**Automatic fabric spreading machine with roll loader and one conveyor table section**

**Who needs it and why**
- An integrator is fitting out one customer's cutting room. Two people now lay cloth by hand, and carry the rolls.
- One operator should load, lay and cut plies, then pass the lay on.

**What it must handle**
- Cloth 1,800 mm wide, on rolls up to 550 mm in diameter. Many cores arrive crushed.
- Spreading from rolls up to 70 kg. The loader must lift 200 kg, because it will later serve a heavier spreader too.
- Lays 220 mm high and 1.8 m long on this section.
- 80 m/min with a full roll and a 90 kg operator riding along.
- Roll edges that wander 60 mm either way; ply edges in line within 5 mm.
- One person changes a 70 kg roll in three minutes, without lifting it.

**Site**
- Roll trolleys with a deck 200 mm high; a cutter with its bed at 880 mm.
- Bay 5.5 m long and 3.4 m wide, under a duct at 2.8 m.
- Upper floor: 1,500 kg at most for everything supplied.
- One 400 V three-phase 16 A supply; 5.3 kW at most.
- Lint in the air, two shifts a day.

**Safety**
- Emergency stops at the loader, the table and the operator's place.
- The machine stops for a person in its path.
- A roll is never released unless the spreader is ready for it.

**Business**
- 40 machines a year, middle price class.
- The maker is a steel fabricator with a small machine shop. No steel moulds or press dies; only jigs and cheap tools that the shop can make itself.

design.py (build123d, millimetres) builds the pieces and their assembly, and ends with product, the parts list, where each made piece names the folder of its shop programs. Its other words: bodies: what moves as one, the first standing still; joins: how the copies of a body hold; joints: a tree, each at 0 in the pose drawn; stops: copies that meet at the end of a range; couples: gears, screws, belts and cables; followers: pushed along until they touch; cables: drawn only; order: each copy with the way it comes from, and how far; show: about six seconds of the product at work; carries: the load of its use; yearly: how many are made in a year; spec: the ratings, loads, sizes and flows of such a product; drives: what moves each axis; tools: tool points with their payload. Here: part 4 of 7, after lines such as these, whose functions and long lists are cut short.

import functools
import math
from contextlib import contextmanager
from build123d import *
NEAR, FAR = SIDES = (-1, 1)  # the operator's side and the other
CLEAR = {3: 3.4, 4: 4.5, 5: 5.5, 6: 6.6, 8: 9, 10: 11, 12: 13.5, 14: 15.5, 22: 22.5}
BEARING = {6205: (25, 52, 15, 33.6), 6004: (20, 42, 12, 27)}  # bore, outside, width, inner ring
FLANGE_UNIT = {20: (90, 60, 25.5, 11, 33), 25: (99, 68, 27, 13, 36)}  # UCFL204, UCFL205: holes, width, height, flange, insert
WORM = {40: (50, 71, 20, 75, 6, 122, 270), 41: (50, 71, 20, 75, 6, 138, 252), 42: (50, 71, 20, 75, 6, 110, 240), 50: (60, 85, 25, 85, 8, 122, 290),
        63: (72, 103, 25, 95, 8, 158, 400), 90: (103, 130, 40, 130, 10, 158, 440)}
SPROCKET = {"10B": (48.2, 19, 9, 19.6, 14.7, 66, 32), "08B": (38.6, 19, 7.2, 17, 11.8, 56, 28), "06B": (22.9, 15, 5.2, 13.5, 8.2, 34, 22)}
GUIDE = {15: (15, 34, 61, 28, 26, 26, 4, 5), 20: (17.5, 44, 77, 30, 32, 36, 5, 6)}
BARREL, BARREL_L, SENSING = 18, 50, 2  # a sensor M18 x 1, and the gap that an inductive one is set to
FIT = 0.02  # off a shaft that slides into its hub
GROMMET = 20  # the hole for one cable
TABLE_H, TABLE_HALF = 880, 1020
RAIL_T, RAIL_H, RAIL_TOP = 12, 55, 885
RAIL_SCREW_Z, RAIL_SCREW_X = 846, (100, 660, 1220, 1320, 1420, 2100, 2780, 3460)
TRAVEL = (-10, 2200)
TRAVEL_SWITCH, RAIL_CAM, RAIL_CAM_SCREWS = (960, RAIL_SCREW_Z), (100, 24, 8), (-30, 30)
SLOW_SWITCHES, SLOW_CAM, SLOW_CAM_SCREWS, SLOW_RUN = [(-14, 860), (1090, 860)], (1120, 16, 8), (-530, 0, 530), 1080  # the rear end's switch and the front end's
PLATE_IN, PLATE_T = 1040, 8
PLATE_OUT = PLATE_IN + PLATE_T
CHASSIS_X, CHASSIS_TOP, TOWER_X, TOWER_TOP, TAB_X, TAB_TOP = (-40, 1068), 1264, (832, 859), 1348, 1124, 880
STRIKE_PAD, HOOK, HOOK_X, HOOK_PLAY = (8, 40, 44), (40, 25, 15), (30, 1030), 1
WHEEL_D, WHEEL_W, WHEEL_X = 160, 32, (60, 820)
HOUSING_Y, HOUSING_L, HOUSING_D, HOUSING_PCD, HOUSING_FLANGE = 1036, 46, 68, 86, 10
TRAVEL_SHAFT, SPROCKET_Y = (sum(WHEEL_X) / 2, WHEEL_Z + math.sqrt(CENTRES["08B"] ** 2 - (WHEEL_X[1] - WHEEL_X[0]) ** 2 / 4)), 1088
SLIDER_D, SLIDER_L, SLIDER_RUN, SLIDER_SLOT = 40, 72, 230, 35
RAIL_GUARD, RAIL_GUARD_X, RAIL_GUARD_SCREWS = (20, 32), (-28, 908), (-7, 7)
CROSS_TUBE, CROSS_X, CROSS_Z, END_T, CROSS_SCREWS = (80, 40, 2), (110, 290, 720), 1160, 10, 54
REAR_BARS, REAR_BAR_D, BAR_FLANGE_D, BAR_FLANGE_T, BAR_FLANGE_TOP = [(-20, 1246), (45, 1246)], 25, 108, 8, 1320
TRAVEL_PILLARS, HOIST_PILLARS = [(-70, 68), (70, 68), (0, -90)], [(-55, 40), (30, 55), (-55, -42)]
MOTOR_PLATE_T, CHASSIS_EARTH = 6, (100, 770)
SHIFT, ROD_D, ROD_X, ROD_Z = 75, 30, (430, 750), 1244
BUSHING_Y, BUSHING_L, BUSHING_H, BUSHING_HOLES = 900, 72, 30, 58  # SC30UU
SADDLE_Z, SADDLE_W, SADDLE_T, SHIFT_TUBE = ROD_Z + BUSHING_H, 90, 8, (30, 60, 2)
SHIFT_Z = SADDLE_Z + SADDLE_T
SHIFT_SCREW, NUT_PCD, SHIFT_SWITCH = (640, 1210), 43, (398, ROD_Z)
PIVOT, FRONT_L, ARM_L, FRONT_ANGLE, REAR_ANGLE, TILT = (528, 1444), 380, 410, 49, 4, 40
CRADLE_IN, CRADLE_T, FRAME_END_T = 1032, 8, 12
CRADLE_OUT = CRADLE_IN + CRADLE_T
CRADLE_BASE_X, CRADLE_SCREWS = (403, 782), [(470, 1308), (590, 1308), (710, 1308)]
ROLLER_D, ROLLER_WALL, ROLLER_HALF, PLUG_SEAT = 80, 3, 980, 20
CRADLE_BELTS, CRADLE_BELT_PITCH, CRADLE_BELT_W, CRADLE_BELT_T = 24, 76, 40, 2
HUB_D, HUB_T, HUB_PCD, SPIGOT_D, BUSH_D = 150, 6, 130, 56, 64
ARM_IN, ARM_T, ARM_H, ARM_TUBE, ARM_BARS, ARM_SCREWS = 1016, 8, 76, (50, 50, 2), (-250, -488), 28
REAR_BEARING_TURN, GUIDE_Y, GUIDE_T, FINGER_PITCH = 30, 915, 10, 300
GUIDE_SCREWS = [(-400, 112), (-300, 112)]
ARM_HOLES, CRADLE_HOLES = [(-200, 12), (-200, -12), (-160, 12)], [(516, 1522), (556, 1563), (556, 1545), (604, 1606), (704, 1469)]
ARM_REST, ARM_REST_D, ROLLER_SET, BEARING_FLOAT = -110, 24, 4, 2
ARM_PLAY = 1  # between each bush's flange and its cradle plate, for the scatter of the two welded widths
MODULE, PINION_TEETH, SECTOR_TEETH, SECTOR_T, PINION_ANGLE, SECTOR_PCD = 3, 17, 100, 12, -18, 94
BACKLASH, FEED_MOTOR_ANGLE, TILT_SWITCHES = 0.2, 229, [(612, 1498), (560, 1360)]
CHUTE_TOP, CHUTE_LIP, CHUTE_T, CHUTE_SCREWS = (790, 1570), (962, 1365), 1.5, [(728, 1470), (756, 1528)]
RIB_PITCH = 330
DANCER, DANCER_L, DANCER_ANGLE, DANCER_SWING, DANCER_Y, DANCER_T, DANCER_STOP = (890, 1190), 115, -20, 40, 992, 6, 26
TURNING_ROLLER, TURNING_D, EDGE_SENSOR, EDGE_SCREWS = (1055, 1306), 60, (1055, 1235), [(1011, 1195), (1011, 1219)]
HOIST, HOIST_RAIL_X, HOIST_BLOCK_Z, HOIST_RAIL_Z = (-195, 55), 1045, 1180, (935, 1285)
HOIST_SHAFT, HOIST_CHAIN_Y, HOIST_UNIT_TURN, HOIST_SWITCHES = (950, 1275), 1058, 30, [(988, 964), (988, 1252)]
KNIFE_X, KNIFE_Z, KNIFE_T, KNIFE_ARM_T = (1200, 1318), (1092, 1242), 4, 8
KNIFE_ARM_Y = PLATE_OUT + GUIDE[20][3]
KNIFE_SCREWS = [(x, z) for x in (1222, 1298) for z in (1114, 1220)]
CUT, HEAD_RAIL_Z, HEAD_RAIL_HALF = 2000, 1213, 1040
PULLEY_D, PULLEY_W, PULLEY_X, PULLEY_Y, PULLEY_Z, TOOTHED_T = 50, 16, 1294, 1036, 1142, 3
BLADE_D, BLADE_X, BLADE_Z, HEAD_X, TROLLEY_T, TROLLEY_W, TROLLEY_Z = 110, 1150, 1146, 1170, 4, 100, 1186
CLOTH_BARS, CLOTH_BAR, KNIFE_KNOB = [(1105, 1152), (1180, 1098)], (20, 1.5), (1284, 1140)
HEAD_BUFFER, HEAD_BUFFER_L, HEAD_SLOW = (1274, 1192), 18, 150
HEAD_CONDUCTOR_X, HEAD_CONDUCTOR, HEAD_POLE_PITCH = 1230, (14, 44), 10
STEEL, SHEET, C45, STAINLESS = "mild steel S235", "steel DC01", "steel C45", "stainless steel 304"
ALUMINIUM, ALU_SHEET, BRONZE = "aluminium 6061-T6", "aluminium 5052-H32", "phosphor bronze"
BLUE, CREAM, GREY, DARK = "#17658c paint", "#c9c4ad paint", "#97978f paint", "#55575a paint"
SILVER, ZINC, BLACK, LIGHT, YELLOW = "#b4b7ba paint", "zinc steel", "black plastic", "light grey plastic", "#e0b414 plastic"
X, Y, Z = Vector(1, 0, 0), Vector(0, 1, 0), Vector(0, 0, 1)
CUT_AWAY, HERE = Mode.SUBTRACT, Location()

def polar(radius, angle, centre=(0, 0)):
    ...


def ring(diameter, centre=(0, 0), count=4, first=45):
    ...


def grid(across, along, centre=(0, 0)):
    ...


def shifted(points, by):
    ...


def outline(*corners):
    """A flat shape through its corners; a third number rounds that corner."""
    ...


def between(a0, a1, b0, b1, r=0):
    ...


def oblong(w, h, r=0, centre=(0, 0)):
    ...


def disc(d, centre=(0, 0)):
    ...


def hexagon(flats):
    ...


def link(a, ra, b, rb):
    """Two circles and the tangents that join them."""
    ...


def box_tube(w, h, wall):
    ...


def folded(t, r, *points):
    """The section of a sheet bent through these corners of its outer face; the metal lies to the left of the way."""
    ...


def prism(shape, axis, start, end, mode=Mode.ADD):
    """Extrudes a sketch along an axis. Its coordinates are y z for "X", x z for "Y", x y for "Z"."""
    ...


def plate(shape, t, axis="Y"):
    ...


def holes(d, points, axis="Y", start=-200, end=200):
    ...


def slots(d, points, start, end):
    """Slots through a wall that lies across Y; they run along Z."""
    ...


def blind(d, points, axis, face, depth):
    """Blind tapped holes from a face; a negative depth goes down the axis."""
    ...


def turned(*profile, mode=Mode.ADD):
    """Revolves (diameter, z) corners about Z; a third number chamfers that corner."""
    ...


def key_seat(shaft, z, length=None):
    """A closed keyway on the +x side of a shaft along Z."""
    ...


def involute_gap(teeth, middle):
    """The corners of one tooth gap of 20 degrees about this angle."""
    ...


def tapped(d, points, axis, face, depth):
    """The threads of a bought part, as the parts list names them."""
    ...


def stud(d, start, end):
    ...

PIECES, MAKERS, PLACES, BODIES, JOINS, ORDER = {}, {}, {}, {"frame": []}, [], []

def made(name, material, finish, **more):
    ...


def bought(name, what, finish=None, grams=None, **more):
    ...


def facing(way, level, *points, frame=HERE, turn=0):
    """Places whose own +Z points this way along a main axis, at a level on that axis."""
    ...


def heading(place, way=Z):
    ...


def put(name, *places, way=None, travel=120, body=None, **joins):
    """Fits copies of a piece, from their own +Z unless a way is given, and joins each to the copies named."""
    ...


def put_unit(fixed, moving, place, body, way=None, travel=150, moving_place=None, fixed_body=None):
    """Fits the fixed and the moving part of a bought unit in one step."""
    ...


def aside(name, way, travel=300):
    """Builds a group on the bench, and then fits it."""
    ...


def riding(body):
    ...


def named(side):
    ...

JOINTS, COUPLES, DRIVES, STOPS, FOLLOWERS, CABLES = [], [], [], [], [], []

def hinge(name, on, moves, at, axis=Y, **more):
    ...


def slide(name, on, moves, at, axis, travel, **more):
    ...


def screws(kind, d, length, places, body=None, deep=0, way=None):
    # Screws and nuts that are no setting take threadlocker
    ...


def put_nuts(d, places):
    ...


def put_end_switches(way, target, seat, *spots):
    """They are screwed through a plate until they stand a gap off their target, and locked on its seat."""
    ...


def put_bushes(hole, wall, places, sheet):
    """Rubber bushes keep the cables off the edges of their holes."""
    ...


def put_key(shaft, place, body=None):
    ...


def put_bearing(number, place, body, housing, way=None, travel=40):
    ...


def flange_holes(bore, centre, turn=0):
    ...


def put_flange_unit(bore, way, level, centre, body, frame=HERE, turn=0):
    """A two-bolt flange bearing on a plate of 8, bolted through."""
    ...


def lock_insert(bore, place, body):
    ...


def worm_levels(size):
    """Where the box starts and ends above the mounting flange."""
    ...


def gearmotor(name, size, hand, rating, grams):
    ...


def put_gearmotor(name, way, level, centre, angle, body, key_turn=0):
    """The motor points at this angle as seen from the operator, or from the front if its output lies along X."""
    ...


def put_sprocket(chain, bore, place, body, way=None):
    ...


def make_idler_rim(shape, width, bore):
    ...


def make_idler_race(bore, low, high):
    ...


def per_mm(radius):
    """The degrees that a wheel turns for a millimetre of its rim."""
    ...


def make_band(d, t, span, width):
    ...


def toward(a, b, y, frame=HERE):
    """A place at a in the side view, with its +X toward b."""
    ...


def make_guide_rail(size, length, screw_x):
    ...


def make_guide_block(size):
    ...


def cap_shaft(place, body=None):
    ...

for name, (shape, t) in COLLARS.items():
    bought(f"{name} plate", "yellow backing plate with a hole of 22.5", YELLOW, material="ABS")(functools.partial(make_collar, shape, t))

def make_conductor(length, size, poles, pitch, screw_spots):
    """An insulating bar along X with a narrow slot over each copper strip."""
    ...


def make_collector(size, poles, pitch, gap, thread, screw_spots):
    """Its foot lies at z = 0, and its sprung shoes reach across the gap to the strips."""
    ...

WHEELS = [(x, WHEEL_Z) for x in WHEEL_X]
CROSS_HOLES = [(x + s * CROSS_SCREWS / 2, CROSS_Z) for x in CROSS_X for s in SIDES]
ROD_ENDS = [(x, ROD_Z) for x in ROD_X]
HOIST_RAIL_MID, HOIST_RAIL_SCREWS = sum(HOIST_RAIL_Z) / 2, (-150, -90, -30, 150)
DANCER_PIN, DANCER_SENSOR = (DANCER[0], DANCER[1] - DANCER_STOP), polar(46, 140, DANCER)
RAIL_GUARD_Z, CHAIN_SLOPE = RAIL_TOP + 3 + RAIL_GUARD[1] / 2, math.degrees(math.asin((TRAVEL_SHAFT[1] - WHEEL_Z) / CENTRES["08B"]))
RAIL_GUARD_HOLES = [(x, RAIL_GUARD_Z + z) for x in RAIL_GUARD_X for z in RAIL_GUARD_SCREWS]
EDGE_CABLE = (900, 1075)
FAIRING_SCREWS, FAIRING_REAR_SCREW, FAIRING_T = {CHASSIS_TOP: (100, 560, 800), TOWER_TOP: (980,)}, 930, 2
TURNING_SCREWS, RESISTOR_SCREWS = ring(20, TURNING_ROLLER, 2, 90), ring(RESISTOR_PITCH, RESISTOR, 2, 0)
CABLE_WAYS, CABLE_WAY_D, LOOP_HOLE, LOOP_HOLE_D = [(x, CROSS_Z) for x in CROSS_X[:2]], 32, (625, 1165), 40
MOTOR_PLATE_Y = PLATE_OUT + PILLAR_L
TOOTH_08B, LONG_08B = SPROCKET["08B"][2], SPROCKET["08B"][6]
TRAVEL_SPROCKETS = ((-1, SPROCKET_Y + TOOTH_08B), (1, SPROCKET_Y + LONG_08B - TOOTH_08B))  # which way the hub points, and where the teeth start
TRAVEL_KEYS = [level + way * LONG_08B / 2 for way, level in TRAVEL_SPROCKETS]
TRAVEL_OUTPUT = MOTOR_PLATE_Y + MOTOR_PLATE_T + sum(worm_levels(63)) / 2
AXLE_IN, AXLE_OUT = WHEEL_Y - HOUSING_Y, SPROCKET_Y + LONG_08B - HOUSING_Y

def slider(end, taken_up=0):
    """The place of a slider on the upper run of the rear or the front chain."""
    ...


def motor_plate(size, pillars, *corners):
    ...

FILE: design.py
def put_side_plate(side):
    out = Y * side
    with aside(f"{named(side)} side plate", out, 120):
        copies = put(f"{named(side).title()} side plate", Pos(0, side * (PLATE_IN + PLATE_T / 2), 0))
        pads = [put("Strike pad", Pos(x + STRIKE_PAD[0] / 2, side * (PLATE_OUT + 6), RAIL_SCREW_Z), way=X * end, weld=copies)[0] for end, x in zip(SIDES, (CHASSIS_X[0], TAB_X))]
        for hole, spots in [(CABLE_WAY_D, CABLE_WAYS)] + [(LOOP_HOLE_D, [LOOP_HOLE]), (GROMMET, [EDGE_CABLE])] * (side == NEAR):
            put_bushes(hole, PLATE_T, facing(out, side * PLATE_OUT, *spots), copies)
    return pads


def screw_side_plate(side):
    screws("Button", 8, 20, facing(Y * side, side * PLATE_OUT, *CROSS_HOLES, *REAR_BARS))
    screws("Button", 10, 25, facing(Y * side, side * PLATE_OUT, *ROD_ENDS))


def build_chassis():
    pads = put_side_plate(NEAR)
    for x in CROSS_X:
        with aside(f"cross beam at {x}", Y):
            beam = put("Cross beam", Pos(x, 0, CROSS_Z))
            for side in SIDES:
                put("Cross beam end", Pos(x, side * (PLATE_IN - END_T / 2), CROSS_Z), way=Y * side, weld=beam)
    bars = put("Rear bar", *facing(Y, -PLATE_IN, *REAR_BARS))
    put("Bar flange", Pos(0, PLATE_IN - 5 - BAR_FLANGE_T / 2, 0), way=Y, glue=bars)
    put("Shift rod", *facing(Y, -PLATE_IN, ROD_ENDS[1]))
    stop_y = BUSHING_Y + BUSHING_L / 2 + SHIFT
    with aside("rear rod", Y):
        rod = put("Shift rod", *facing(Y, -PLATE_IN, ROD_ENDS[0]))
        stops = put("Shift stop", *facing(-Y, -stop_y, ROD_ENDS[0]), glue=rod)
    screw_side_plate(NEAR)
    bushings, lead = put_shift_frame()
    stops += put("Shift stop", *facing(Y, stop_y, ROD_ENDS[0]), glue=rod)
    STOPS.extend({"joint": "edge shift", "at": side * SHIFT, "between": [bushings[side], stop]} for side, stop in zip(SIDES, stops))
    put_side_plate(FAR)
    screw_side_plate(FAR)
    build_shift_drive(lead)
    STOPS.extend({"joint": "travel", "at": end, "between": [pad, buffer]} for end, pad, buffer in zip(TRAVEL, pads, ("Buffer-1", "Buffer-3")))


def build_travel():
    slide("travel", "frame", "carriage", (TRAVEL_SHAFT[0], 0, RAIL_TOP), X, TRAVEL)
    hinge("travel shaft", "carriage", "travel shaft", (TRAVEL_SHAFT[0], 0, TRAVEL_SHAFT[1]))
    units = [put_flange_unit(25, Y * -side, side * PLATE_IN, TRAVEL_SHAFT, "travel shaft", turn=180)[1] for side in SIDES]
    shaft = facing(Y, 0, TRAVEL_SHAFT)[0]
    put("Travel shaft", shaft, travel=2500, body="travel shaft")
    for place in units:
        lock_insert(25, place, "travel shaft")
    for side in SIDES:
        out = Y * side
        for centre, which, (hub, level), key_y in zip(WHEELS, ("rear", "front"), TRAVEL_SPROCKETS, TRAVEL_KEYS):
            body, place = f"{named(side)} {which} wheel", facing(out, side * HOUSING_Y, centre)[0]
            # On the bench press, with the axle's end on the anvil: the first bearing goes up to the collar, then by its outer ring into the housing,
            # and a sleeve that bears on both rings sets the second. The wheel is pressed on against the axle's outer end, so no force passes the balls.
            with aside(f"{body} housing", out, 80):
                housing = put("Wheel housing", place)
                with aside(f"{body} axle", -out, 150):
                    axle = put("Wheel axle", place, body=body)
                    rings = [put_bearing(6205, place, body, housing, out, 120)]
                rings.append(put_bearing(6205, place * Pos(0, 0, HOUSING_L - BEARING[6205][2]), body, housing, out, 120))
                JOINS.extend([axle[0], inner, "press"] for inner in rings)
            screws("Cap", 8, 20, facing(out, side * (PLATE_OUT + HOUSING_FLANGE), *ring(HOUSING_PCD, centre)))
            with riding(body):
                put_key(25, place * Pos(0, 0, AXLE_IN + WHEEL_W / 2))
                tyre = put("Grooved wheel" if side == NEAR else "Plain wheel", place * Pos(0, 0, AXLE_IN), way=-out, press=axle)
                put("Axle spacer", place * Pos(0, 0, HOUSING_L))
                put_key(25, place * Pos(0, 0, AXLE_OUT - LONG_08B / 2))
                driven = put_sprocket("08B", 25, facing(out * -hub, side * (level + hub * TOOTH_08B), centre)[0], None, out)
            put_key(25, shaft * Pos(0, 0, side * key_y), "travel shaft")
            driver = put_sprocket("08B", 25, facing(out * hub, side * level, TRAVEL_SHAFT)[0], "travel shaft", out)
            chain = put("Chain 08B", toward(TRAVEL_SHAFT, centre, side * (level + hub * TOOTH_08B / 2)), way="wound")
            hinge(body, "carriage", body, place.position)
            if body == "near rear wheel":
                COUPLES.append({"follows": body, "drive": "travel", "between": [tyre[0], "Rail-1"], "friction": True, "ratio": per_mm(WHEEL_D / 2)})
                COUPLES.append({"follows": "travel shaft", "drive": body, "between": [driver, driven], "belt": chain[0]})
            else:
                COUPLES.append({"follows": body, "drive": "travel shaft", "between": [driven, driver], "belt": chain[0]})
        sliders = [slider(end, -0.05) for end in SIDES]
        put("Chain slider", *facing(out, side * PLATE_OUT, *sliders))
        put("End washer", *facing(out, side * (PLATE_OUT + SLIDER_L), *sliders), travel=10)
        screws("Cap", 8, 90, facing(out, side * (PLATE_OUT + SLIDER_L + 3), *sliders))
        put_nuts(8, facing(-out, side * PLATE_IN, *sliders))
        put("Rail guard", *facing(-out, side * PLATE_IN, *[(x, RAIL_GUARD_Z) for x in RAIL_GUARD_X]))
        screws("Button", 5, 16, facing(out, side * PLATE_OUT, *RAIL_GUARD_HOLES))
        put_end_switches(out, side * (BUSHING_Y + BUSHING_L / 2 + SHIFT), side * PLATE_OUT, SHIFT_SWITCH)
    for side, spots in zip(SIDES, ([TRAVEL_SWITCH], SLOW_SWITCHES)):
        put_end_switches(Y * side, side * (TABLE_HALF + RAIL_CAM[2] + 1), side * PLATE_OUT, *spots)
    put("Long key 25", shaft * Pos(0, 0, TRAVEL_OUTPUT), way=Z, travel=12, body="travel shaft")
    motor = put_on_pillars("Travel", 63, TRAVEL_SHAFT, TRAVEL_PILLARS, 180, "travel shaft")
    DRIVES.append({"joint": "travel", "by": motor, "rated": 590, "peak": 1200, "speed": 1565, "brake": True})


def put_on_pillars(name, size, centre, pillars, angle, body):
    """A gearmotor on its plate, stood off the far side plate so that the chains run under it."""
    spots = shifted(pillars, centre)
    put("Motor pillar", *facing(Y, PLATE_OUT, *spots))
    for place in facing(-Y, PLATE_IN, *spots):
        screws("Button", 8, 20, [place])
    with aside(f"{name.lower()} drive", Y, 220):
        put(f"{name} motor plate", Pos(centre[0], MOTOR_PLATE_Y + MOTOR_PLATE_T / 2, centre[1]))
        motor = put_gearmotor(name, Y, MOTOR_PLATE_Y + MOTOR_PLATE_T, centre, angle, body)
        screws("Button", WORM[size][4], 16, facing(-Y, MOTOR_PLATE_Y, *ring(WORM[size][3], centre)))
    screws("Button", 8, 20, facing(Y, MOTOR_PLATE_Y + MOTOR_PLATE_T, *spots))
    return motor


# ======================================================================== edge shift
SHIFT_MID = SHIFT_Z + SHIFT_TUBE[1] / 2
NUT_FACE, LEAD_END = BUSHING_Y + 5, 790
LEAD_OUTPUT = [PLATE_OUT + z for z in (worm_levels(42)[0] - 4, worm_levels(42)[1] + 4)]
BUSHING_SCREWS = [p for x in ROD_X for p in grid(BUSHING_HOLES, BUSHING_HOLES, (x, 0))]


@made("Saddle", STEEL, BLUE)
def make_saddle():
    with BuildPart() as part:
        prism(between(ROD_X[0] - 45, ROD_X[1] + 45, -SADDLE_W / 2, SADDLE_W / 2, 6), "Z", 0, SADDLE_T)
        holes(CLEAR[8], BUSHING_SCREWS, "Z")
    return part.part


@made("Shift tube", STEEL, BLUE)
def make_shift_tube():
    with BuildPart() as part:
        plate(box_tube(*SHIFT_TUBE), 2 * (CRADLE_IN - FRAME_END_T))
    return part.part


@made("Shift frame end", STEEL, BLUE)
def make_shift_frame_end():
    with BuildPart() as part:
        plate(between(*CRADLE_BASE_X, SHIFT_Z, SHIFT_Z + SHIFT_TUBE[1], 3), FRAME_END_T)
        holes(8, CRADLE_SCREWS)
    return part.part


@made("Nut bracket", STEEL, BLUE)
def make_nut_bracket():
    with BuildPart() as part:
        plate(outline((-40, SADDLE_Z - SHIFT_SCREW[1]), (-30, -30, 12), (30, -30, 12), (40, SADDLE_Z - SHIFT_SCREW[1])), 10)
        holes(28.5, [(0, 0)])
        holes(5, ring(NUT_PCD))
    return part.part


@made("Guard rib", STEEL, CREAM)
def make_guard_rib():
    """It keeps a loose tail of cloth off the chassis."""
    with BuildPart() as part:
        plate(outline((0, 0), (-260, 0, 10), (-325, -52, 3), (-300, -52, 3), (-250, -28, 10), (0, -36)), 4)
    return part.part


@bought("Ball bushing", "linear ball bushing unit SC30UU", "aluminium", 735, threads=tapped(8, grid(BUSHING_HOLES, BUSHING_HOLES), "Z", BUSHING_H, -18))
def make_ball_bushing():
    with BuildPart() as part:
        plate(outline((-39, BUSHING_H), (-39, -19), (-20, -29.5), (20, -29.5), (39, -19), (39, BUSHING_H)), BUSHING_L)
        holes(ROD_D + 0.04, [(0, 0)])
        holes(8, grid(BUSHING_HOLES, BUSHING_HOLES), "Z", BUSHING_H, BUSHING_H - 18)
    return part.part


LEAD = "lead screw Tr20x4 with machined end and bronze flange nut"


@bought("Lead screw", LEAD, "steel", threads=tapped(8, [(0, 0)], "Z", LEAD_OUTPUT[1] - 0.5, -18))
def make_lead_screw():
    end = LEAD_OUTPUT[1] - 0.5
    with BuildPart() as part:
        turned((0, LEAD_END), (20, LEAD_END, 2), (20, LEAD_OUTPUT[0] - 12), (28, LEAD_OUTPUT[0] - 12), (28, LEAD_OUTPUT[0]), (20, LEAD_OUTPUT[0]), (20, end, 1), (8, end), (8, end - 18), (0, end - 18))
        key_seat(20, sum(LEAD_OUTPUT) / 2)
    return part.part


@bought("Lead nut", LEAD, "bronze", material=BRONZE)
def make_lead_nut():
    with BuildPart() as part:
        turned((20.1, NUT_FACE - 30), (28, NUT_FACE - 30, 1), (28, NUT_FACE), (55, NUT_FACE), (55, NUT_FACE + 10, 1), (20.1, NUT_FACE + 10))
        holes(CLEAR[5], ring(NUT_PCD), "Z", NUT_FACE, NUT_FACE + 10)
    return part.part


gearmotor("Shift", 42, 1, "size 40, 5:1, motor 400 V 120 W", 5900)


def put_shift_frame():
    bushings = {}
    with riding("shift frame"), aside("shift frame", Y, 2200):
        tubes = put("Shift tube", *[Pos(x, 0, SHIFT_MID) for x in ROD_X])
        for side in SIDES:
            put("Shift frame end", Pos(0, side * (CRADLE_IN - FRAME_END_T / 2), 0), way=Y * side, weld=tubes)
            saddle = put("Saddle", Pos(0, side * BUSHING_Y, SADDLE_Z), way=-Z, weld=tubes)
        put("Nut bracket", Pos(SHIFT_SCREW[0], BUSHING_Y, SHIFT_SCREW[1]), way=-Z, weld=saddle)
        put("Guard rib", *[Pos(ROD_X[0] - SHIFT_TUBE[0] / 2, (k - 2.5) * RIB_PITCH, SHIFT_Z + 42) for k in range(6)], way=-X, weld=tubes[:1])
        for side in SIDES:
            bushings[side] = put("Ball bushing", *[Pos(x, side * BUSHING_Y, ROD_Z) for x in ROD_X], way=-Z)[0]
            screws("Cap", 8, 20, facing(Z, SHIFT_Z, *shifted(BUSHING_SCREWS, (0, side * BUSHING_Y))))
        lead = put_unit("Lead nut", "Lead screw", facing(Y, 0, SHIFT_SCREW)[0], "shift screw", travel=420)
        screws("Cap", 5, 20, facing(Y, NUT_FACE + 10, *ring(NUT_PCD, SHIFT_SCREW)))
    return bushings, lead


def build_shift_drive(lead):
    put_key(20, facing(Y, sum(LEAD_OUTPUT) / 2, SHIFT_SCREW)[0], "shift screw")
    motor = put_gearmotor("Shift", Y, PLATE_OUT, SHIFT_SCREW, 0, "shift screw")
    screws("Button", 6, 20, facing(-Y, PLATE_IN, *ring(WORM[42][3], SHIFT_SCREW)))
    cap_shaft(facing(Y, LEAD_OUTPUT[1], SHIFT_SCREW)[0], "shift screw")
    slide("edge shift", "carriage", "shift frame", (ROD_X[0], 0, ROD_Z), Y, (-SHIFT, SHIFT))
    hinge("shift screw", "carriage", "shift screw", (SHIFT_SCREW[0], PLATE_OUT, SHIFT_SCREW[1]))
    COUPLES.append({"follows": "shift screw", "drive": "edge shift", "ratio": -360 / 4, "between": lead[::-1], "unit": True})
    DRIVES.append({"joint": "edge shift", "by": motor, "rated": 1500, "peak": 3000, "speed": 19})


# ======================================================================== cradle
FRONT_ROLLER = polar(FRONT_L, FRONT_ANGLE, PIVOT)
ARM = Pos(PIVOT[0], 0, PIVOT[1]) * Rot(0, REAR_ANGLE, 0)
REAR_ROLLER = polar(ARM_L, 180 - REAR_ANGLE, PIVOT)
PINION = polar(MODULE * (PINION_TEETH + SECTOR_TEETH) / 2, PINION_ANGLE, PIVOT)
ARM_OUT = ARM_IN + ARM_T
HUB_IN = ARM_IN - 2
FEED_OUTPUT = [CRADLE_OUT + z for z in (worm_levels(41)[0] - 4, worm_levels(41)[1] + 4)]
TILT_OUTPUT = [CRADLE_OUT + z for z in (worm_levels(50)[0] - 4, worm_levels(50)[1] + 4)]
FEED_SCREWS = ring(WORM[41][3], FRONT_ROLLER, first=FEED_MOTOR_ANGLE + 45)
SECTOR_SCREWS = ring(SECTOR_PCD, first=45 + PINION_ANGLE + REAR_ANGLE)
BAR_SCREWS = [p for x in ARM_BARS for p in grid(ARM_SCREWS, ARM_SCREWS, (x, 0))]
PINION_Y, PINION_W = ARM_IN - SECTOR_T - 2, SECTOR_T + 3
CORD_EYE, CORD_HOOK = (ARM_BARS[0], 72), (684, 1688)
REST = tuple((ARM * Pos(ARM_REST, 0, -(ARM_H + ARM_REST_D) / 2 - 0.5)).position)[::2]
FEED_CABLE, TILT_CABLE = polar(38, FEED_MOTOR_ANGLE - 90, polar(225, FEED_MOTOR_ANGLE, FRONT_ROLLER)), (680, 1500)


def cradle_plate(tip, *front):
    """What both cradle plates share; front gives the corners from the base up to the tip."""
    plate(outline((CRADLE_BASE_X[0], SHIFT_Z, 3), (CRADLE_BASE_X[1], SHIFT_Z, 3), *front, FRONT_ROLLER, polar(tip, 136, FRONT_ROLLER), (CRADLE_BASE_X[0], 1424, 6)), CRADLE_T)
    plate(disc(2 * tip, FRONT_ROLLER), CRADLE_T)
    holes(SPIGOT_D + 0.4, [PIVOT])
    holes(30, [FRONT_ROLLER])
    holes(CLEAR[8], CRADLE_SCREWS)
    holes(6, ring(HUB_PCD, PIVOT) + CHUTE_SCREWS)
    holes(9, [CORD_HOOK])
    holes(CLEAR[10], [REST])


@made("Near cradle plate", STEEL, BLUE)
def make_near_cradle_plate():
    with BuildPart() as part:
        cradle_plate(53, (CRADLE_BASE_X[1], 1332, 3), (681, 1336, 3), (838, 1652), polar(50, 10, FRONT_ROLLER))
        holes(CLEAR[6], FEED_SCREWS + CRADLE_HOLES)
        holes(GROMMET, [FEED_CABLE])
    return part.part


@made("Far cradle plate", STEEL, BLUE)
def make_far_cradle_plate():
    with BuildPart() as part:
        cradle_plate(60, (CRADLE_BASE_X[1], 1530, 40), polar(60, -20, FRONT_ROLLER))
        holes(CLEAR[10], flange_holes(20, FRONT_ROLLER, FRONT_ANGLE))
        holes(BARREL, TILT_SWITCHES)
        holes(34, [PINION])
        holes(GROMMET, [TILT_CABLE])
        holes(CLEAR[8], ring(WORM[50][3], PINION))
    return part.part


def hub(seat, width):
    """The rear arm turns on its spigot, and the bottom roller in its bearing."""
    end = HUB_IN - CRADLE_OUT
    with BuildPart() as part:
        turned((0, HUB_T), (HUB_D, HUB_T, 1), (HUB_D, 0), (SPIGOT_D - 0.07, 0), (SPIGOT_D - 0.07, end, 1), (seat, end, 0.6), (seat, end + width), (36, end + width), (36, end + width + 4), (0, end + width + 4))
        holes(CLEAR[6], ring(HUB_PCD), "Z")
    return part.part


@made("Pivot hub", STEEL, BLUE)
def make_pivot_hub():
    return hub(BEARING[6004][1] - FIT, BEARING[6004][2])  # N7


@made("Floating hub", STEEL, BLUE)
def make_floating_hub():
    """Its bearing slides in a deeper seat, and takes up the scatter of the welded roller's length."""
    return hub(BEARING[6004][1] + 0.01, BEARING[6004][2] + BEARING_FLOAT)  # H7


@made("Arm rest", C45, ZINC)
def make_arm_rest():
    """The open arm comes down on it when a roll lands, and spares the tilt's gears."""
    with BuildPart() as part:
        prism(disc(ARM_REST_D), "Z", 0, CRADLE_IN - ARM_IN + 2)
        holes(10, [(0, 0)], "Z")
    return part.part


@made("Arm bush", BRONZE, "bronze")
def make_arm_bush():
    top, bore = CRADLE_IN - ARM_IN - ARM_PLAY, SPIGOT_D + 0.08  # pressing closes the bore by 0.05
    with BuildPart() as part:
        turned((bore, 0, 0.5), (BUSH_D + 0.06, 0, 0.5), (BUSH_D + 0.06, ARM_T), (72, ARM_T), (72, top, 0.5), (bore, top, 0.5))
    return part.part


@made("Roller tube", STEEL, SILVER)
def make_roller_tube():
    # A welded roller is straightened between centres until its journals run true to 0.1
    with BuildPart() as part:
        plate(disc(ROLLER_D), 2 * ROLLER_HALF, "Z")
        holes(ROLLER_D - 2 * ROLLER_WALL, [(0, 0)], "Z", -ROLLER_HALF, ROLLER_HALF)
    return part.part


def roller_plug(shoulder, end, journal):
    """Its origin lies on the tube's end; shoulder and end are measured from the cradle's middle."""
    seat = ROLLER_D - 2 * ROLLER_WALL - 0.2
    turned((0, -PLUG_SEAT), (seat, -PLUG_SEAT, 1), (seat, 0), (ROLLER_D, 0), (ROLLER_D, 4, 1), (26, 4), (26, shoulder - ROLLER_HALF), (journal, shoulder - ROLLER_HALF), (journal, end - ROLLER_HALF, 1), (0, end - ROLLER_HALF))


@made("Bottom roller plug", STEEL, SILVER)
def make_bottom_roller_plug():
    with BuildPart() as part:
        roller_plug(HUB_IN, HUB_IN + BEARING[6004][2] + 1, 20)
    return part.part


@made("Idle roller plug", STEEL, SILVER)
def make_idle_roller_plug():
    with BuildPart() as part:
        roller_plug(ARM_OUT, CRADLE_OUT + FLANGE_UNIT[20][4], 20 - FIT)
    return part.part


@made("Driven roller plug", STEEL, SILVER)
def make_driven_roller_plug():
    with BuildPart() as part:
        roller_plug(FEED_OUTPUT[0], FEED_OUTPUT[1] - 0.5, 20 - FIT)
        key_seat(20, sum(FEED_OUTPUT) / 2 - ROLLER_HALF)
        blind(8, [(0, 0)], "Z", FEED_OUTPUT[1] - 0.5 - ROLLER_HALF, -16)
    return part.part


@bought("Belt guide", "rubber guide sleeve for a roller of 80", "black rubber", material="rubber")
def make_belt_guide():
    """It is stretched on the bottom roller between two belts, and keeps both in their lanes."""
    half = (CRADLE_BELT_PITCH - CRADLE_BELT_W) / 2 - 0.2
    with BuildPart() as part:
        turned((ROLLER_D - 1.8, -half), (ROLLER_D + 3.6, -half), (ROLLER_D + 3.6, half), (ROLLER_D - 1.8, half))
    return part.part

for name, span in (("Front belt", FRONT_L), ("Rear belt", ARM_L)):
    bought(name, f"elastic belt 40 x 2 without tension member, 4% short for centres of {span}, 50 N a run", "#e4e2d8 plastic", material="TPU")(functools.partial(make_band, ROLLER_D, CRADLE_BELT_T, span, CRADLE_BELT_W))
gearmotor("Feed", 41, 1, "size 40, 7.5:1, two-pole motor 400 V 0.75 kW with encoder", 9200)
gearmotor("Tilt", 50, 1, "size 50, 100:1, motor 400 V 180 W", 7600)


@made("Rear arm", STEEL, BLUE)
def make_rear_arm():
    with BuildPart() as part:
        plate(between(ARM_BARS[1] - 25, 0, -ARM_H / 2, ARM_H / 2, 8), ARM_T)
        plate(disc(120), ARM_T)
        holes(BUSH_D, [(0, 0)])
        for d, (x, z) in [(30, (-ARM_L, 0))] + [(CLEAR[10], spot) for spot in flange_holes(20, (-ARM_L, 0), REAR_BEARING_TURN)]:  # slots, to set the roller square
            prism(link((x - ROLLER_SET, z), d / 2, (x + ROLLER_SET, z), d / 2), "Y", -10, 10, CUT_AWAY)
        prism(link((-345, 0), 4.5, (-318, 0), 4.5), "Y", -10, 10, CUT_AWAY)
        holes(CLEAR[6], BAR_SCREWS + ARM_HOLES)
        holes(6, SECTOR_SCREWS)
    return part.part


@made("Arm bar", STEEL, GREY)
def make_arm_bar():
    with BuildPart() as part:
        plate(box_tube(*ARM_TUBE), 2 * (ARM_IN - END_T))
    return part.part


@made("Arm bar end", STEEL, GREY)
def make_arm_bar_end():
    with BuildPart() as part:
        plate(oblong(*ARM_TUBE[:2], 4), END_T)
        holes(6, grid(ARM_SCREWS, ARM_SCREWS))
    return part.part


@made("Lead-in finger", STEEL, GREY)
def make_lead_in_finger():
    with BuildPart() as part:
        plate(outline((0, 16), (-96, 16, 2), (-68, -20, 3), (0, -20)), 6)
    return part.part


@made("Cord post", STEEL, GREY)
def make_cord_post():
    with BuildPart() as part:
        plate(outline((-17, ARM_TUBE[1] / 2), (17, ARM_TUBE[1] / 2), (17, CORD_EYE[1] + 17, 16), (-17, CORD_EYE[1] + 17, 16)), 6)
        holes(9, [(0, CORD_EYE[1])])
    return part.part


@made("Guide arm", "structural steel S355", GREY)
def make_guide_arm():
    x, window = ARM_BARS[1], ARM_TUBE[0] + 0.5
    with BuildPart() as part:
        plate(outline((x - 41, -36, 6), (x + 35, -36, 3), (x + 35, 98, 6), (-285, 98, 6), (-285, 126, 6), (x + 17, 126, 4), (x + 17, 42, 6), (x - 41, 36, 6)), GUIDE_T)
        prism(oblong(window, window, 2, (x - 0.25, 0)), "Y", -10, 10, CUT_AWAY)
        holes(6, GUIDE_SCREWS)
        holes(6, [(0, 0)], "X", x - 41, x)
    return part.part


@made("Roll guide", STEEL, GREY)
def make_roll_guide():
    with BuildPart() as part:
        plate(outline((-425, 98, 4), (-380, 66, 10), (-60, 66, 14), (-66, 132, 14), (-345, 142, 14), (-425, 122, 4)), 4)
        holes(CLEAR[6], GUIDE_SCREWS)
    return part.part


@bought("Star knob", "star knob 32 with stud M6 x 20", BLACK, 18, threads=stud(6, 0, -20))
def make_star_knob():
    with BuildPart() as part:
        turned((0, -20), (6, -20, 0.6), (6, 0), (14, 0), (14, 10), (0, 10))
        prism(outline(*[(*polar(18 if k % 2 else 11, 30 * k), 2) for k in range(12)]), "Z", 10, 20)
    return part.part


SECTOR_GAPS = [(k + 0.5) * 360 / SECTOR_TEETH for k in range(-4, 15)]


def make_sector_blank():
    with BuildPart() as part:
        prism(disc(MODULE * (SECTOR_TEETH + 2)), "Z", 0, SECTOR_T)
        prism(outline((0, 0), polar(300, SECTOR_GAPS[0]), polar(300, SECTOR_GAPS[-1])), "Z", 0, SECTOR_T, Mode.INTERSECT)
        prism(disc(120), "Z", 0, SECTOR_T)
        holes(BUSH_D + 2, [(0, 0)], "Z")
        holes(CLEAR[6], ring(SECTOR_PCD), "Z")
    return part.part


@made("Tilt sector", C45, "blackened steel")
def make_tilt_sector():
    with BuildPart() as part:
        add(make_sector_blank())
        prism(Sketch([outline(*involute_gap(SECTOR_TEETH, angle)) for angle in SECTOR_GAPS]), "Z", 0, SECTOR_T, CUT_AWAY)
    return part.part


@made("Tilt pinion", C45, "steel")
def make_tilt_pinion():
    shoulder, end = TILT_OUTPUT[0] - PINION_Y, TILT_OUTPUT[1] - 0.5 - PINION_Y
    with BuildPart() as part:
        turned((0, 0), (MODULE * (PINION_TEETH + 2), 0), (MODULE * (PINION_TEETH + 2), PINION_W), (32, PINION_W), (32, shoulder), (25 - FIT, shoulder), (25 - FIT, end, 1), (0, end))
        prism(Sketch([outline(*involute_gap(PINION_TEETH, (k + 0.5) * 360 / PINION_TEETH)) for k in range(PINION_TEETH)]), "Z", 0, PINION_W, CUT_AWAY)
        key_seat(25, sum(TILT_OUTPUT) / 2 - PINION_Y)
        blind(8, [(0, 0)], "Z", end, -16)
    return part.part


CHUTE_ANGLE = math.degrees(math.atan2(CHUTE_TOP[1] - CHUTE_LIP[1], CHUTE_LIP[0] - CHUTE_TOP[0]))
CHUTE = Pos(CHUTE_TOP[0], 0, CHUTE_TOP[1]) * Rot(0, CHUTE_ANGLE, 0)


def on_chute(*points):
    spots = [(CHUTE.inverse() * Pos(p[0], 0, p[1])).position for p in points]
    return [(s.X, s.Z, *p[2:]) for s, p in zip(spots, points)]


@made("Chute", STAINLESS, "#6c6e70 paint")
def make_chute():
    """The slide runs along x from its upper edge; a cheek is folded down at each end, and a lip stiffens each long edge."""
    length = round(math.dist(CHUTE_TOP, CHUTE_LIP))
    with BuildPart() as part:
        prism(folded(CHUTE_T, CHUTE_T, (CRADLE_IN, -250), (CRADLE_IN, 0), (-CRADLE_IN, 0), (-CRADLE_IN, -250)), "X", 0, length)
        prism(outline((0, 1), (0, -14), *on_chute((738, 1530, 6), (710, 1462, 6), (750, 1440), (750, CHUTE_LIP[1], 6), (CHUTE_LIP[0] - 18, CHUTE_LIP[1])), (length, -6), (length, 1)), "Y", -1100, 1100, Mode.INTERSECT)
        plate(folded(CHUTE_T, 2 * CHUTE_T, (length + 8, -25), (length + 8, 0), (-8, 0), (-8, -25)), 2 * (PLATE_IN - SHIFT - 10))
        holes(CLEAR[6], on_chute(*CHUTE_SCREWS), "Y", -1100, 1100)
    return part.part


def put_roller(body, centre, near_plug, far_plug):
    with riding(body), aside(body, Y, 260):
        tube = put("Roller tube", *facing(Y, 0, centre))
        plugs = [put(name, *facing(Y * side, side * ROLLER_HALF, centre), weld=tube)[0] for side, name in zip(SIDES, (near_plug, far_plug))]
        if centre == PIVOT:
            put("Belt guide", *[place for k in range(CRADLE_BELTS + 1) for place in facing(Y, (k - CRADLE_BELTS / 2) * CRADLE_BELT_PITCH, centre)], travel=2000, press=tube)
        if near_plug == "Driven roller plug":
            put_key(20, facing(-Y, -sum(FEED_OUTPUT) / 2, centre)[0])
    return tube[0], plugs


def put_arm_plate(side):
    with aside(f"{named(side)} rear arm", Y * side, 120):
        arm = put("Rear arm", ARM * Pos(0, side * (ARM_IN + ARM_T / 2), 0))
        put("Arm bush", *facing(Y * side, side * ARM_IN, PIVOT), press=arm)
        if side == FAR:
            put("Tilt sector", Plane((PIVOT[0], ARM_IN, PIVOT[1]), x_dir=X, z_dir=-Y).location * Rot(0, 0, PINION_ANGLE))
            screws("Button", 6, 20, facing(-Y, ARM_IN - SECTOR_T, *SECTOR_SCREWS, frame=ARM))


def build_rear_arm():
    put_arm_plate(NEAR)
    for x in ARM_BARS:
        with aside(f"arm bar at {-x}", heading(ARM, -X), 500):
            bar = put("Arm bar", ARM * Pos(x, 0, 0))
            for side in SIDES:
                put("Arm bar end", ARM * Pos(x, side * (ARM_IN - END_T / 2), 0), way=Y * side, weld=bar)
            if x == ARM_BARS[0]:
                put("Cord post", *[ARM * Pos(x, side * (ROLLER_HALF + 10), 0) for side in SIDES], weld=bar)
                continue
            put("Lead-in finger", *[ARM * Pos(x - ARM_TUBE[0] / 2, k * FINGER_PITCH, 0) for k in range(-2, 3)], way=-X, weld=bar)
            for side in SIDES:
                out = Y * side
                put("Guide arm", ARM * Pos(0, side * (GUIDE_Y + 4 + GUIDE_T / 2), 0), way=out, travel=140)
                put("Star knob", *facing(-X, x - ARM_TUBE[0] / 2 - 20, (side * (GUIDE_Y + 4 + GUIDE_T / 2), 0), frame=ARM), travel=25)
                put("Roll guide", ARM * Pos(0, side * (GUIDE_Y + 2), 0), way=-out)
                screws("Button", 6, 12, facing(-out, side * GUIDE_Y, *GUIDE_SCREWS, frame=ARM))
    screws("Button", 6, 20, facing(-Y, -ARM_OUT, *BAR_SCREWS, frame=ARM))
    rear = put_roller("rear roller", REAR_ROLLER, "Idle roller plug", "Idle roller plug")
    bottom = put_roller("bottom roller", PIVOT, "Bottom roller plug", "Bottom roller plug")
    put_arm_plate(FAR)
    screws("Button", 6, 20, facing(Y, ARM_OUT, *BAR_SCREWS, frame=ARM))
    for side in SIDES:
        _, place = put_flange_unit(20, Y * side, side * ARM_OUT, (-ARM_L, 0), "rear roller", ARM, REAR_BEARING_TURN)
        lock_insert(20, place, "rear roller")
    return rear, bottom


def put_hub(side, plug):
    out = Y * side
    with aside(f"{named(side)} hub", out, 60):
        seat = put("Pivot hub" if side == NEAR else "Floating hub", *facing(out, side * CRADLE_OUT, PIVOT))
        JOINS.append([put_bearing(6004, facing(out, side * HUB_IN, PIVOT)[0], "bottom roller", seat * (side == NEAR), -out), plug, "press"])
    screws("Button", 6, 12, facing(out, side * (CRADLE_OUT + HUB_T), *ring(HUB_PCD, PIVOT)))


def put_arm_rest(side):
    put("Arm rest", *facing(Y * -side, side * CRADLE_IN, REST))
    screws("Button", 10, 25, facing(Y * side, side * CRADLE_OUT, REST))


def build_cradle():
    with aside("near cradle side", -Y):
        put_bushes(GROMMET, CRADLE_T, facing(-Y, -CRADLE_OUT, FEED_CABLE), put("Near cradle plate", Pos(0, -CRADLE_IN - CRADLE_T / 2, 0), way=-Y))
        put_arm_rest(NEAR)
        feed = put_gearmotor("Feed", -Y, -CRADLE_OUT, FRONT_ROLLER, FEED_MOTOR_ANGLE, "front roller")
        screws("Button", 6, 20, facing(Y, -CRADLE_IN, *FEED_SCREWS))
    screws("Button", 8, 20, facing(-Y, -CRADLE_OUT, *CRADLE_SCREWS))
    with riding("rear arm"), aside("rear arm", Z, 500):
        rear, bottom = build_rear_arm()
    front = put_roller("front roller", FRONT_ROLLER, "Driven roller plug", "Idle roller plug")
    key_turn = 90 - PINION_ANGLE
    with aside("far cradle side", Y):
        put_bushes(GROMMET, CRADLE_T, facing(Y, CRADLE_OUT, TILT_CABLE), put("Far cradle plate", Pos(0, CRADLE_IN + CRADLE_T / 2, 0)))
        put_hub(FAR, bottom[1][1])
        put_arm_rest(FAR)
        put_end_switches(Y, ARM_IN + ARM_PLAY, CRADLE_OUT, *TILT_SWITCHES)
        tilt = put_gearmotor("Tilt", Y, CRADLE_OUT, PINION, 180, "tilt pinion", key_turn)
        screws("Button", 8, 20, facing(-Y, CRADLE_IN, *ring(WORM[50][3], PINION)))
        with riding("tilt pinion"):
            with aside("tilt pinion", -Y, 200):
                pinion = put("Tilt pinion", *facing(Y, PINION_Y, PINION, turn=key_turn))
                put_key(25, facing(Y, sum(TILT_OUTPUT) / 2, PINION, turn=key_turn)[0])
            cap_shaft(facing(Y, TILT_OUTPUT[1], PINION)[0])
    screws("Button", 8, 20, facing(Y, CRADLE_OUT, *CRADLE_SCREWS))
    put_hub(NEAR, bottom[1][0])
    _, place = put_flange_unit(20, Y, CRADLE_OUT, FRONT_ROLLER, "front roller", turn=FRONT_ANGLE)
    lock_insert(20, place, "front roller")
    cap_shaft(facing(-Y, -FEED_OUTPUT[1], FRONT_ROLLER)[0], "front roller")
    lanes = [(k - (CRADLE_BELTS - 1) / 2) * CRADLE_BELT_PITCH for k in range(CRADLE_BELTS)]
    front_belts = put("Front belt", *[toward(PIVOT, FRONT_ROLLER, y) for y in lanes[::2]], way="wound")
    rear_belts = put("Rear belt", *[toward(PIVOT, REAR_ROLLER, y) for y in lanes[1::2]], way="wound", body="rear arm")
    put("Chute", CHUTE, way=X, travel=400)
    for side in SIDES:
        screws("Button", 6, 8, facing(Y * -side, side * (CRADLE_IN - CHUTE_T), *CHUTE_SCREWS))
    for name, on, moves, (x, z) in (("cradle feed", "shift frame", "front roller", FRONT_ROLLER), ("bottom roller", "shift frame", "bottom roller", PIVOT), ("tilt pinion", "shift frame", "tilt pinion", PINION)):
        hinge(name, on, moves, (x, 0, z))
    hinge("cradle tilt", "shift frame", "rear arm", ARM.position, range=[0, TILT])
    hinge("rear roller", "rear arm", "rear roller", (REAR_ROLLER[0], 0, REAR_ROLLER[1]))
    COUPLES.extend([{"follows": "bottom roller", "drive": "cradle feed", "between": [bottom[0], front[0]], "belt": front_belts[0]},
                    {"follows": "rear roller", "drive": "bottom roller", "between": [rear[0], bottom[0]], "belt": rear_belts[0]},
                    {"follows": "tilt pinion", "drive": "cradle tilt", "ratio": -SECTOR_TEETH / PINION_TEETH, "between": [pinion[0], "Tilt sector-1"]}])
    DRIVES.extend([{"joint": "cradle feed", "by": feed, "rated": 16, "peak": 32, "speed": 2240}, {"joint": "cradle tilt", "by": tilt, "rated": 340, "peak": 600, "speed": 14}])


# ======================================================================== dancer and cloth sensors
DANCER_FRAME = Pos(DANCER[0], 0, DANCER[1]) * Rot(0, -DANCER_ANGLE, 0)
DANCER_TAIL = (-68, 0)


@made("Dancer arm", ALU_SHEET, "aluminium")
def make_dancer_arm():
    """The curved slot ends its swing both ways, and its tail passes the sensor."""
    play = math.degrees(0.33 / DANCER_STOP)
    with BuildPart() as part:
        plate(link((0, 0), 38, (DANCER_L, 0), 17), DANCER_T)
        plate(link((0, 0), 39, DANCER_TAIL, 14), DANCER_T)
        with BuildSketch(mode=Mode.PRIVATE) as slot:
            SlotArc(Edge.make_circle(DANCER_STOP, start_angle=270 + play - DANCER_ANGLE - DANCER_SWING, end_angle=270 - play - DANCER_ANGLE), 12.6)
        prism(slot.sketch, "Y", -10, 10, CUT_AWAY)
        holes(12, [(0, 0)])
        holes(CLEAR[8], [DANCER_TAIL])
    return part.part


@made("Dancer tube", ALUMINIUM, "aluminium")
def make_dancer_tube():
    with BuildPart() as part:
        plate(disc(28), 2 * DANCER_Y)
        holes(24, [(0, 0)], "Y", -DANCER_Y, DANCER_Y)
    return part.part


@made("Dancer weight", STEEL, ZINC)
def make_dancer_weight():
    with BuildPart() as part:
        prism(disc(44), "Z", 0, 36)
        blind(8, [(0, 0)], "Z", 0, 16)
    return part.part


@made("Dancer pin", "free-cutting steel 11SMnPb30", "steel")
def make_dancer_pin():
    shoulder = PLATE_IN - DANCER_Y - DANCER_T - 0.4
    with BuildPart() as part:
        turned((0, 0), (20, 0, 0.5), (20, shoulder), (11.94, shoulder), (11.94, shoulder + 10, 0.8), (0, shoulder + 10))
        blind(8, [(0, 0)], "Z", 0, 16)
    return part.part


@bought("Dancer sensor", "analogue inductive sensor M18, 24 V, range 8 on all metals (factor 1)", "chrome", 60, threads=stud(18, 6, -38))
def make_dancer_sensor():
    with BuildPart() as part:
        turned((0, -48), (16, -48), (16, -38), (BARREL, -38), (BARREL, 6), (15, 6), (12, 20), (0, 20))
        prism(hexagon(24), "Z", 0, 4)
    return part.part


EDGE_HOLES = shifted(EDGE_SCREWS, (-EDGE_SENSOR[0], -EDGE_SENSOR[1]))


@bought("Edge sensor", "twin photocell for the selvedge, on its arm, 24 V", BLACK, 220, threads=tapped(5, EDGE_HOLES, "Y", 0, 10))
def make_edge_sensor():
    with BuildPart() as part:
        prism(outline((-50, -50, 4), (-30, -50, 4), (10, -20, 3), (10, 20, 3), (-10, 20, 3), (-50, -6, 4)), "Y", 0, 12)
        prism(oblong(18, 38, 3), "Y", 12, 170)
        for y in (128, 152):
            prism(disc(12, (y, 0)), "X", 9, 12)
        holes(5, EDGE_HOLES, "Y", 0, 10)
    return part.part


MOTOR_ROLLER = "motor roller 60, rubber-lagged, 24 V 50 W with its own drive and RS-485, flanged spindle"


@bought("Turning spindle", MOTOR_ROLLER, "steel", 2400, threads=[t for s in SIDES for t in tapped(6, ring(20, count=2, first=0), "Z", s * PLATE_IN, -s * 14)])
def make_turning_spindle():
    end = [(0, PLATE_IN), (36, PLATE_IN, 1), (36, PLATE_IN - 14, 1), (16, PLATE_IN - 14), (16, 950), (34, 950), (34, 938), (12, 938)]
    with BuildPart() as part:
        turned(*end, *[(p[0], -p[1], *p[2:]) for p in end[::-1]])
        prism(disc(44), "Z", -900, -680)
        for s in SIDES:
            holes(6, ring(20, count=2, first=0), "Z", s * PLATE_IN, s * (PLATE_IN - 14))
    return part.part


@bought("Turning roller", MOTOR_ROLLER, "black rubber", 4400, material=STEEL)
def make_turning_roller():
    end = [(TURNING_D, 960), (16.2, 960), (16.2, 950.1), (34.2, 950.1), (34.2, 937.9), (47, 937.9)]
    with BuildPart() as part:
        turned(*end, *[(d, -z) for d, z in end[::-1]])
    return part.part


def build_dancer():
    """From the chute the cloth runs under the dancer and over the driven turning roller, which draws it out of the loop at the speed of travel.
    It falls past the edge sensor, down the cutting bed and under the two cloth bars; the dancer sets the speed of the cradle's belts."""
    with aside("dancer", X, 400):
        with riding("dancer"):
            tube = put("Dancer tube", DANCER_FRAME * Pos(DANCER_L, 0, 0))
            arms = [put("Dancer arm", DANCER_FRAME * Pos(0, side * (DANCER_Y + DANCER_T / 2), 0), way=Y * side, weld=tube)[0] for side in SIDES]
            for side in SIDES:
                put("Dancer weight", *facing(Y * -side, side * DANCER_Y, DANCER_TAIL, frame=DANCER_FRAME))
                screws("Button", 8, 16, facing(Y * side, side * (DANCER_Y + DANCER_T), DANCER_TAIL, frame=DANCER_FRAME))
        pins = [put("Dancer pin", *facing(Y * -side, side * PLATE_IN, DANCER, DANCER_PIN), way=Y * side)[1] for side in SIDES]
    roller = put_unit("Turning spindle", "Turning roller", facing(Y, 0, TURNING_ROLLER)[0], "turning roller", way=X)
    for side in SIDES:
        screws("Button", 8, 20, facing(Y * side, side * PLATE_OUT, DANCER, DANCER_PIN))
        screws("Button", 6, 20, facing(Y * side, side * PLATE_OUT, *TURNING_SCREWS))
    put("Dancer sensor", *facing(-Y, -PLATE_OUT, DANCER_SENSOR))
    put("Edge sensor", Pos(EDGE_SENSOR[0], -PLATE_IN, EDGE_SENSOR[1]), way=X)
    screws("Button", 5, 16, facing(-Y, -PLATE_OUT - FAIRING_T, *EDGE_SCREWS))
    hinge("turning roller", "carriage", "turning roller", (TURNING_ROLLER[0], 0, TURNING_ROLLER[1]))
    DRIVES.append({"joint": "turning roller", "by": roller, "rated": 0.9, "peak": 2, "speed": 2990})
    hinge("dancer", "carriage", "dancer", DANCER_FRAME.position, range=[-DANCER_SWING, 0], holds_by="load")
    STOPS.extend({"joint": "dancer", "at": end, "between": [arms[0], pins[0]]} for end in (-DANCER_SWING, 0))


# ======================================================================== knife unit
WEB_X = KNIFE_X[1] - KNIFE_T
KNIFE_ARM_OUT = KNIFE_ARM_Y + KNIFE_ARM_T
HOIST_BLOCK, HOIST_REACH = (HOIST_RAIL_X, HOIST_BLOCK_Z), KNIFE_ARM_Y - HOIST_CHAIN_Y
HOIST_SCREWS = grid(*GUIDE[20][4:6], HOIST_BLOCK)
HOIST_TEETH = HOIST_CHAIN_Y - SPROCKET["06B"][2] / 2
HOIST_KEY = HOIST_TEETH + SPROCKET["06B"][6] / 2
HOIST_OUTPUT = MOTOR_PLATE_Y + MOTOR_PLATE_T + sum(worm_levels(40)) / 2
HEAD_Y, HEAD_RAIL_SCREWS = -CUT / 2, [k * 300 for k in range(-3, 4)]
HEAD_RAIL_HOLES = [(y, HEAD_RAIL_Z) for y in HEAD_RAIL_SCREWS]
HEAD_CONDUCTOR_SCREWS, HEAD_FEED, HEAD_FEED_D = [(y, 0) for y in HEAD_RAIL_SCREWS[::2]], (HEAD_CONDUCTOR_X, 1010), 14
HEAD_SWITCHES = [(s * (CUT / 2 - run), TROLLEY_Z - 7) for s in SIDES for run in (HEAD_SLOW, 20)]  # each end has one that slows, and one that stops
TROLLEY_X = WEB_X - GUIDE[15][3]
DRIVE_PULLEY, IDLE_PULLEY = (PULLEY_Y, PULLEY_Z), (-PULLEY_Y, PULLEY_Z)
PULLEY_BACK, PULLEY_KEY = PULLEY_X + PULLEY_W / 2 + 2, -17
CUT_OUTPUT = [KNIFE_X[1] + z for z in (worm_levels(40)[0] - 4, worm_levels(40)[1] + 4)]
GUARD_Z, GUARD_GAP, BLADE_PCD, PHOTOCELL = BLADE_Z - 46, 6, 50, (-400, 1136)
BED = (BLADE_X, BLADE_Z - BLADE_D / 2)  # the blade's lowest point, between the bed's slope and the counter blade
BED_SLOPE, BED_SCREWS, BED_FLANGE = ((-2.5, 12), (-75, 63)), [(-66, 2), (-66, 40)], (-5, -2)
BED_SECTION = [(13, BED_FLANGE[1]), (-2.5, BED_FLANGE[1]), BED_SLOPE[0], (-78, 65.11), (-78, BED_FLANGE[0])]
COUNTER_SECTION, COUNTER_SCREWS = [(1, -2), (13, -2), (13, 3), (1, 6)], [(7, y) for y in range(-1050, 1051, 300)]
COLLECTOR_HOLES = [(s * 42, 0) for s in SIDES]
BED_T, BED_ROOM = 3, (-75, -5.5)  # its sheet, and the room between its back and its riser
BELT_TOP = PULLEY_Z + PULLEY_D / 2 + TOOTHED_T
CLAMP_SCREWS = [[(x, s * 6) for s in SIDES] for x in (1265, 1279)]
GUARD_SCREWS, STONE_Z = [(1188, s * 36) for s in SIDES], BLADE_Z + BLADE_D / 2 + 8
BEAM_CABLE, BEAM_CABLE_D, SENSOR_BOX = (0, PULLEY_Z), 24, (60, PULLEY_Z - 4)

for name, size, length, screw_x in (("Hoist", 20, HOIST_RAIL_Z[1] - HOIST_RAIL_Z[0], HOIST_RAIL_SCREWS), ("Head", 15, 2 * HEAD_RAIL_HALF, HEAD_RAIL_SCREWS)):
    what = f"linear guide HGR{size} with ball block HGH{size}"
    bought(f"{name} rail", what, "steel")(functools.partial(make_guide_rail, size, length, screw_x))
    bought(f"{name} block", what, "steel", threads=tapped(GUIDE[size][6], grid(GUIDE[size][5], GUIDE[size][4]), "Z", GUIDE[size][3], -GUIDE[size][7]))(functools.partial(make_guide_block, size))
bought("Toothed belt", "endless toothed belt HTD 5M, 16 wide", "black rubber", material="rubber")(functools.partial(make_band, PULLEY_D, TOOTHED_T, 2 * PULLEY_Y, PULLEY_W))
bought("Idler pulley", "idler pulley 50 with sealed ball bearing", "aluminium", material=ALUMINIUM)(functools.partial(make_idler_rim, disc(PULLEY_D), PULLEY_W + 2, 8))
bought("Idler pulley race", "idler pulley 50 with sealed ball bearing", "steel")(functools.partial(make_idler_race, 8, PULLEY_X - WEB_X, 12))
gearmotor("Hoist", 40, 1, "size 40, 60:1, motor 400 V 180 W", 6400)
gearmotor("Traverse", 40, -1, "size 40, 5:1, brake motor 400 V 180 W", 7200)
HEAD_POWER = "finger-safe conductor rail, 4 poles, 230 V 10 A, with its collector"
bought("Head conductor", HEAD_POWER, "#7d8083 plastic", 1500, material="PVC", threads=tapped(4, HEAD_CONDUCTOR_SCREWS, "Z", 0, 8))(
    functools.partial(make_conductor, 2 * HEAD_RAIL_HALF, HEAD_CONDUCTOR, 4, HEAD_POLE_PITCH, (4, HEAD_CONDUCTOR_SCREWS)))
bought("Head collector", HEAD_POWER, BLACK, 110, threads=tapped(4, COLLECTOR_HOLES, "Z", 0, 10))(
    functools.partial(make_collector, (TROLLEY_W - 4, HEAD_CONDUCTOR[1], 30), 4, HEAD_POLE_PITCH, KNIFE_Z[1] - KNIFE_T - HEAD_CONDUCTOR[0] - TROLLEY_Z - TROLLEY_T - 30, 4, COLLECTOR_HOLES))


@made("Hoist shaft", C45, "steel")
def make_hoist_shaft():
    with BuildPart() as part:
        prism(disc(20), "Z", -HOIST_KEY - 14, HOIST_OUTPUT + 38)
        for z in (-HOIST_KEY, HOIST_KEY, HOIST_OUTPUT):
            key_seat(20, z)
    return part.part


@made("Hoist motor plate", STEEL, BLUE)
def make_hoist_motor_plate():
    return motor_plate(40, HOIST_PILLARS, (-70, 54, 12), (-70, -56, 12), (44, -50, 12), (50, 70, 12))


@made("Knife arm", STEEL, DARK)
def make_knife_arm():
    (x0, x1), (z0, z1), z, tail = KNIFE_X, KNIFE_Z, HOIST_BLOCK_Z, HOIST_SHAFT[0] - 7
    x, low = shifted(BED_SCREWS, BED)[0]
    lug = (x - 12, z - 32, 6), (x - 12, low - 11, 6), (x0, low - 11, 6), (x0 + 10, z0, 6)
    with BuildPart() as part:
        plate(outline((tail, z - 26, 3), (HOIST_RAIL_X - 28, z - 32, 6), *lug, (x1, z0, 8), (x1, z1, 8),
                      (x0, z1, 4), (x0, z + 20, 6), (HOIST_RAIL_X + 50, z + 20, 6), (HOIST_RAIL_X + 30, z + 32, 6), (HOIST_RAIL_X - 28, z + 32, 6), (tail, z + 14, 3)), KNIFE_ARM_T)
        holes(CLEAR[5], HOIST_SCREWS)
        holes(CLEAR[6], [*KNIFE_SCREWS, *shifted(BED_SCREWS, BED), *CLOTH_BARS, KNIFE_KNOB])
    return part.part


@made("Cutting bed", ALU_SHEET, "aluminium")
def make_cutting_bed():
    # The cloth runs down its slope and over the counter blade on its flange
    with BuildPart() as part:
        plate(folded(BED_T, 3, *BED_SECTION), 2 * KNIFE_ARM_Y, "Z")
        holes(CLEAR[4], COUNTER_SCREWS[:1], "Y", *BED_FLANGE)
        slots(CLEAR[4], COUNTER_SCREWS[1:], *BED_FLANGE)  # the one hole places the counter blade, the slots take up the scatter of its pitch
    return part.part


@made("Cutting bed floor", ALU_SHEET, "aluminium")
def make_cutting_bed_floor():
    """Welded in with short runs, it closes the fold and keeps it from twisting."""
    with BuildPart() as part:
        plate(between(*BED_ROOM, 2, 2 + BED_T), 2 * (KNIFE_ARM_Y - END_T - 5), "Z")
    return part.part


@made("Cutting bed end", ALU_SHEET, "aluminium")
def make_cutting_bed_end():
    back, front = BED_ROOM
    with BuildPart() as part:
        plate(outline((back, BED_FLANGE[0]), (front, BED_FLANGE[0]), (front, 10.3, 4), (back, 59.2, 4)), END_T, "Z")
        holes(6, BED_SCREWS, "Z")
    return part.part


@bought("Counter blade", "bed knife 12 x 8, hardened, ground and bevelled, tapped M4", "steel", threads=tapped(4, COUNTER_SCREWS, "Y", -2, 6))
def make_counter_blade():
    """The round blade's flat side runs along its edge."""
    with BuildPart() as part:
        plate(outline(*COUNTER_SECTION), 2 * KNIFE_ARM_Y - 20, "Z")
        holes(4, COUNTER_SCREWS)
    return part.part


@made("Cloth bar", STAINLESS, "stainless steel")
def make_cloth_bar():
    """One on each side of the cut holds the cloth down on the counter blade; the front one also keeps fingers from the knife."""
    with BuildPart() as part:
        plate(disc(CLOTH_BAR[0]), 2 * KNIFE_ARM_Y, "Z")
        holes(CLOTH_BAR[0] - 2 * CLOTH_BAR[1], [(0, 0)], "Z", -KNIFE_ARM_Y, KNIFE_ARM_Y)
    return part.part
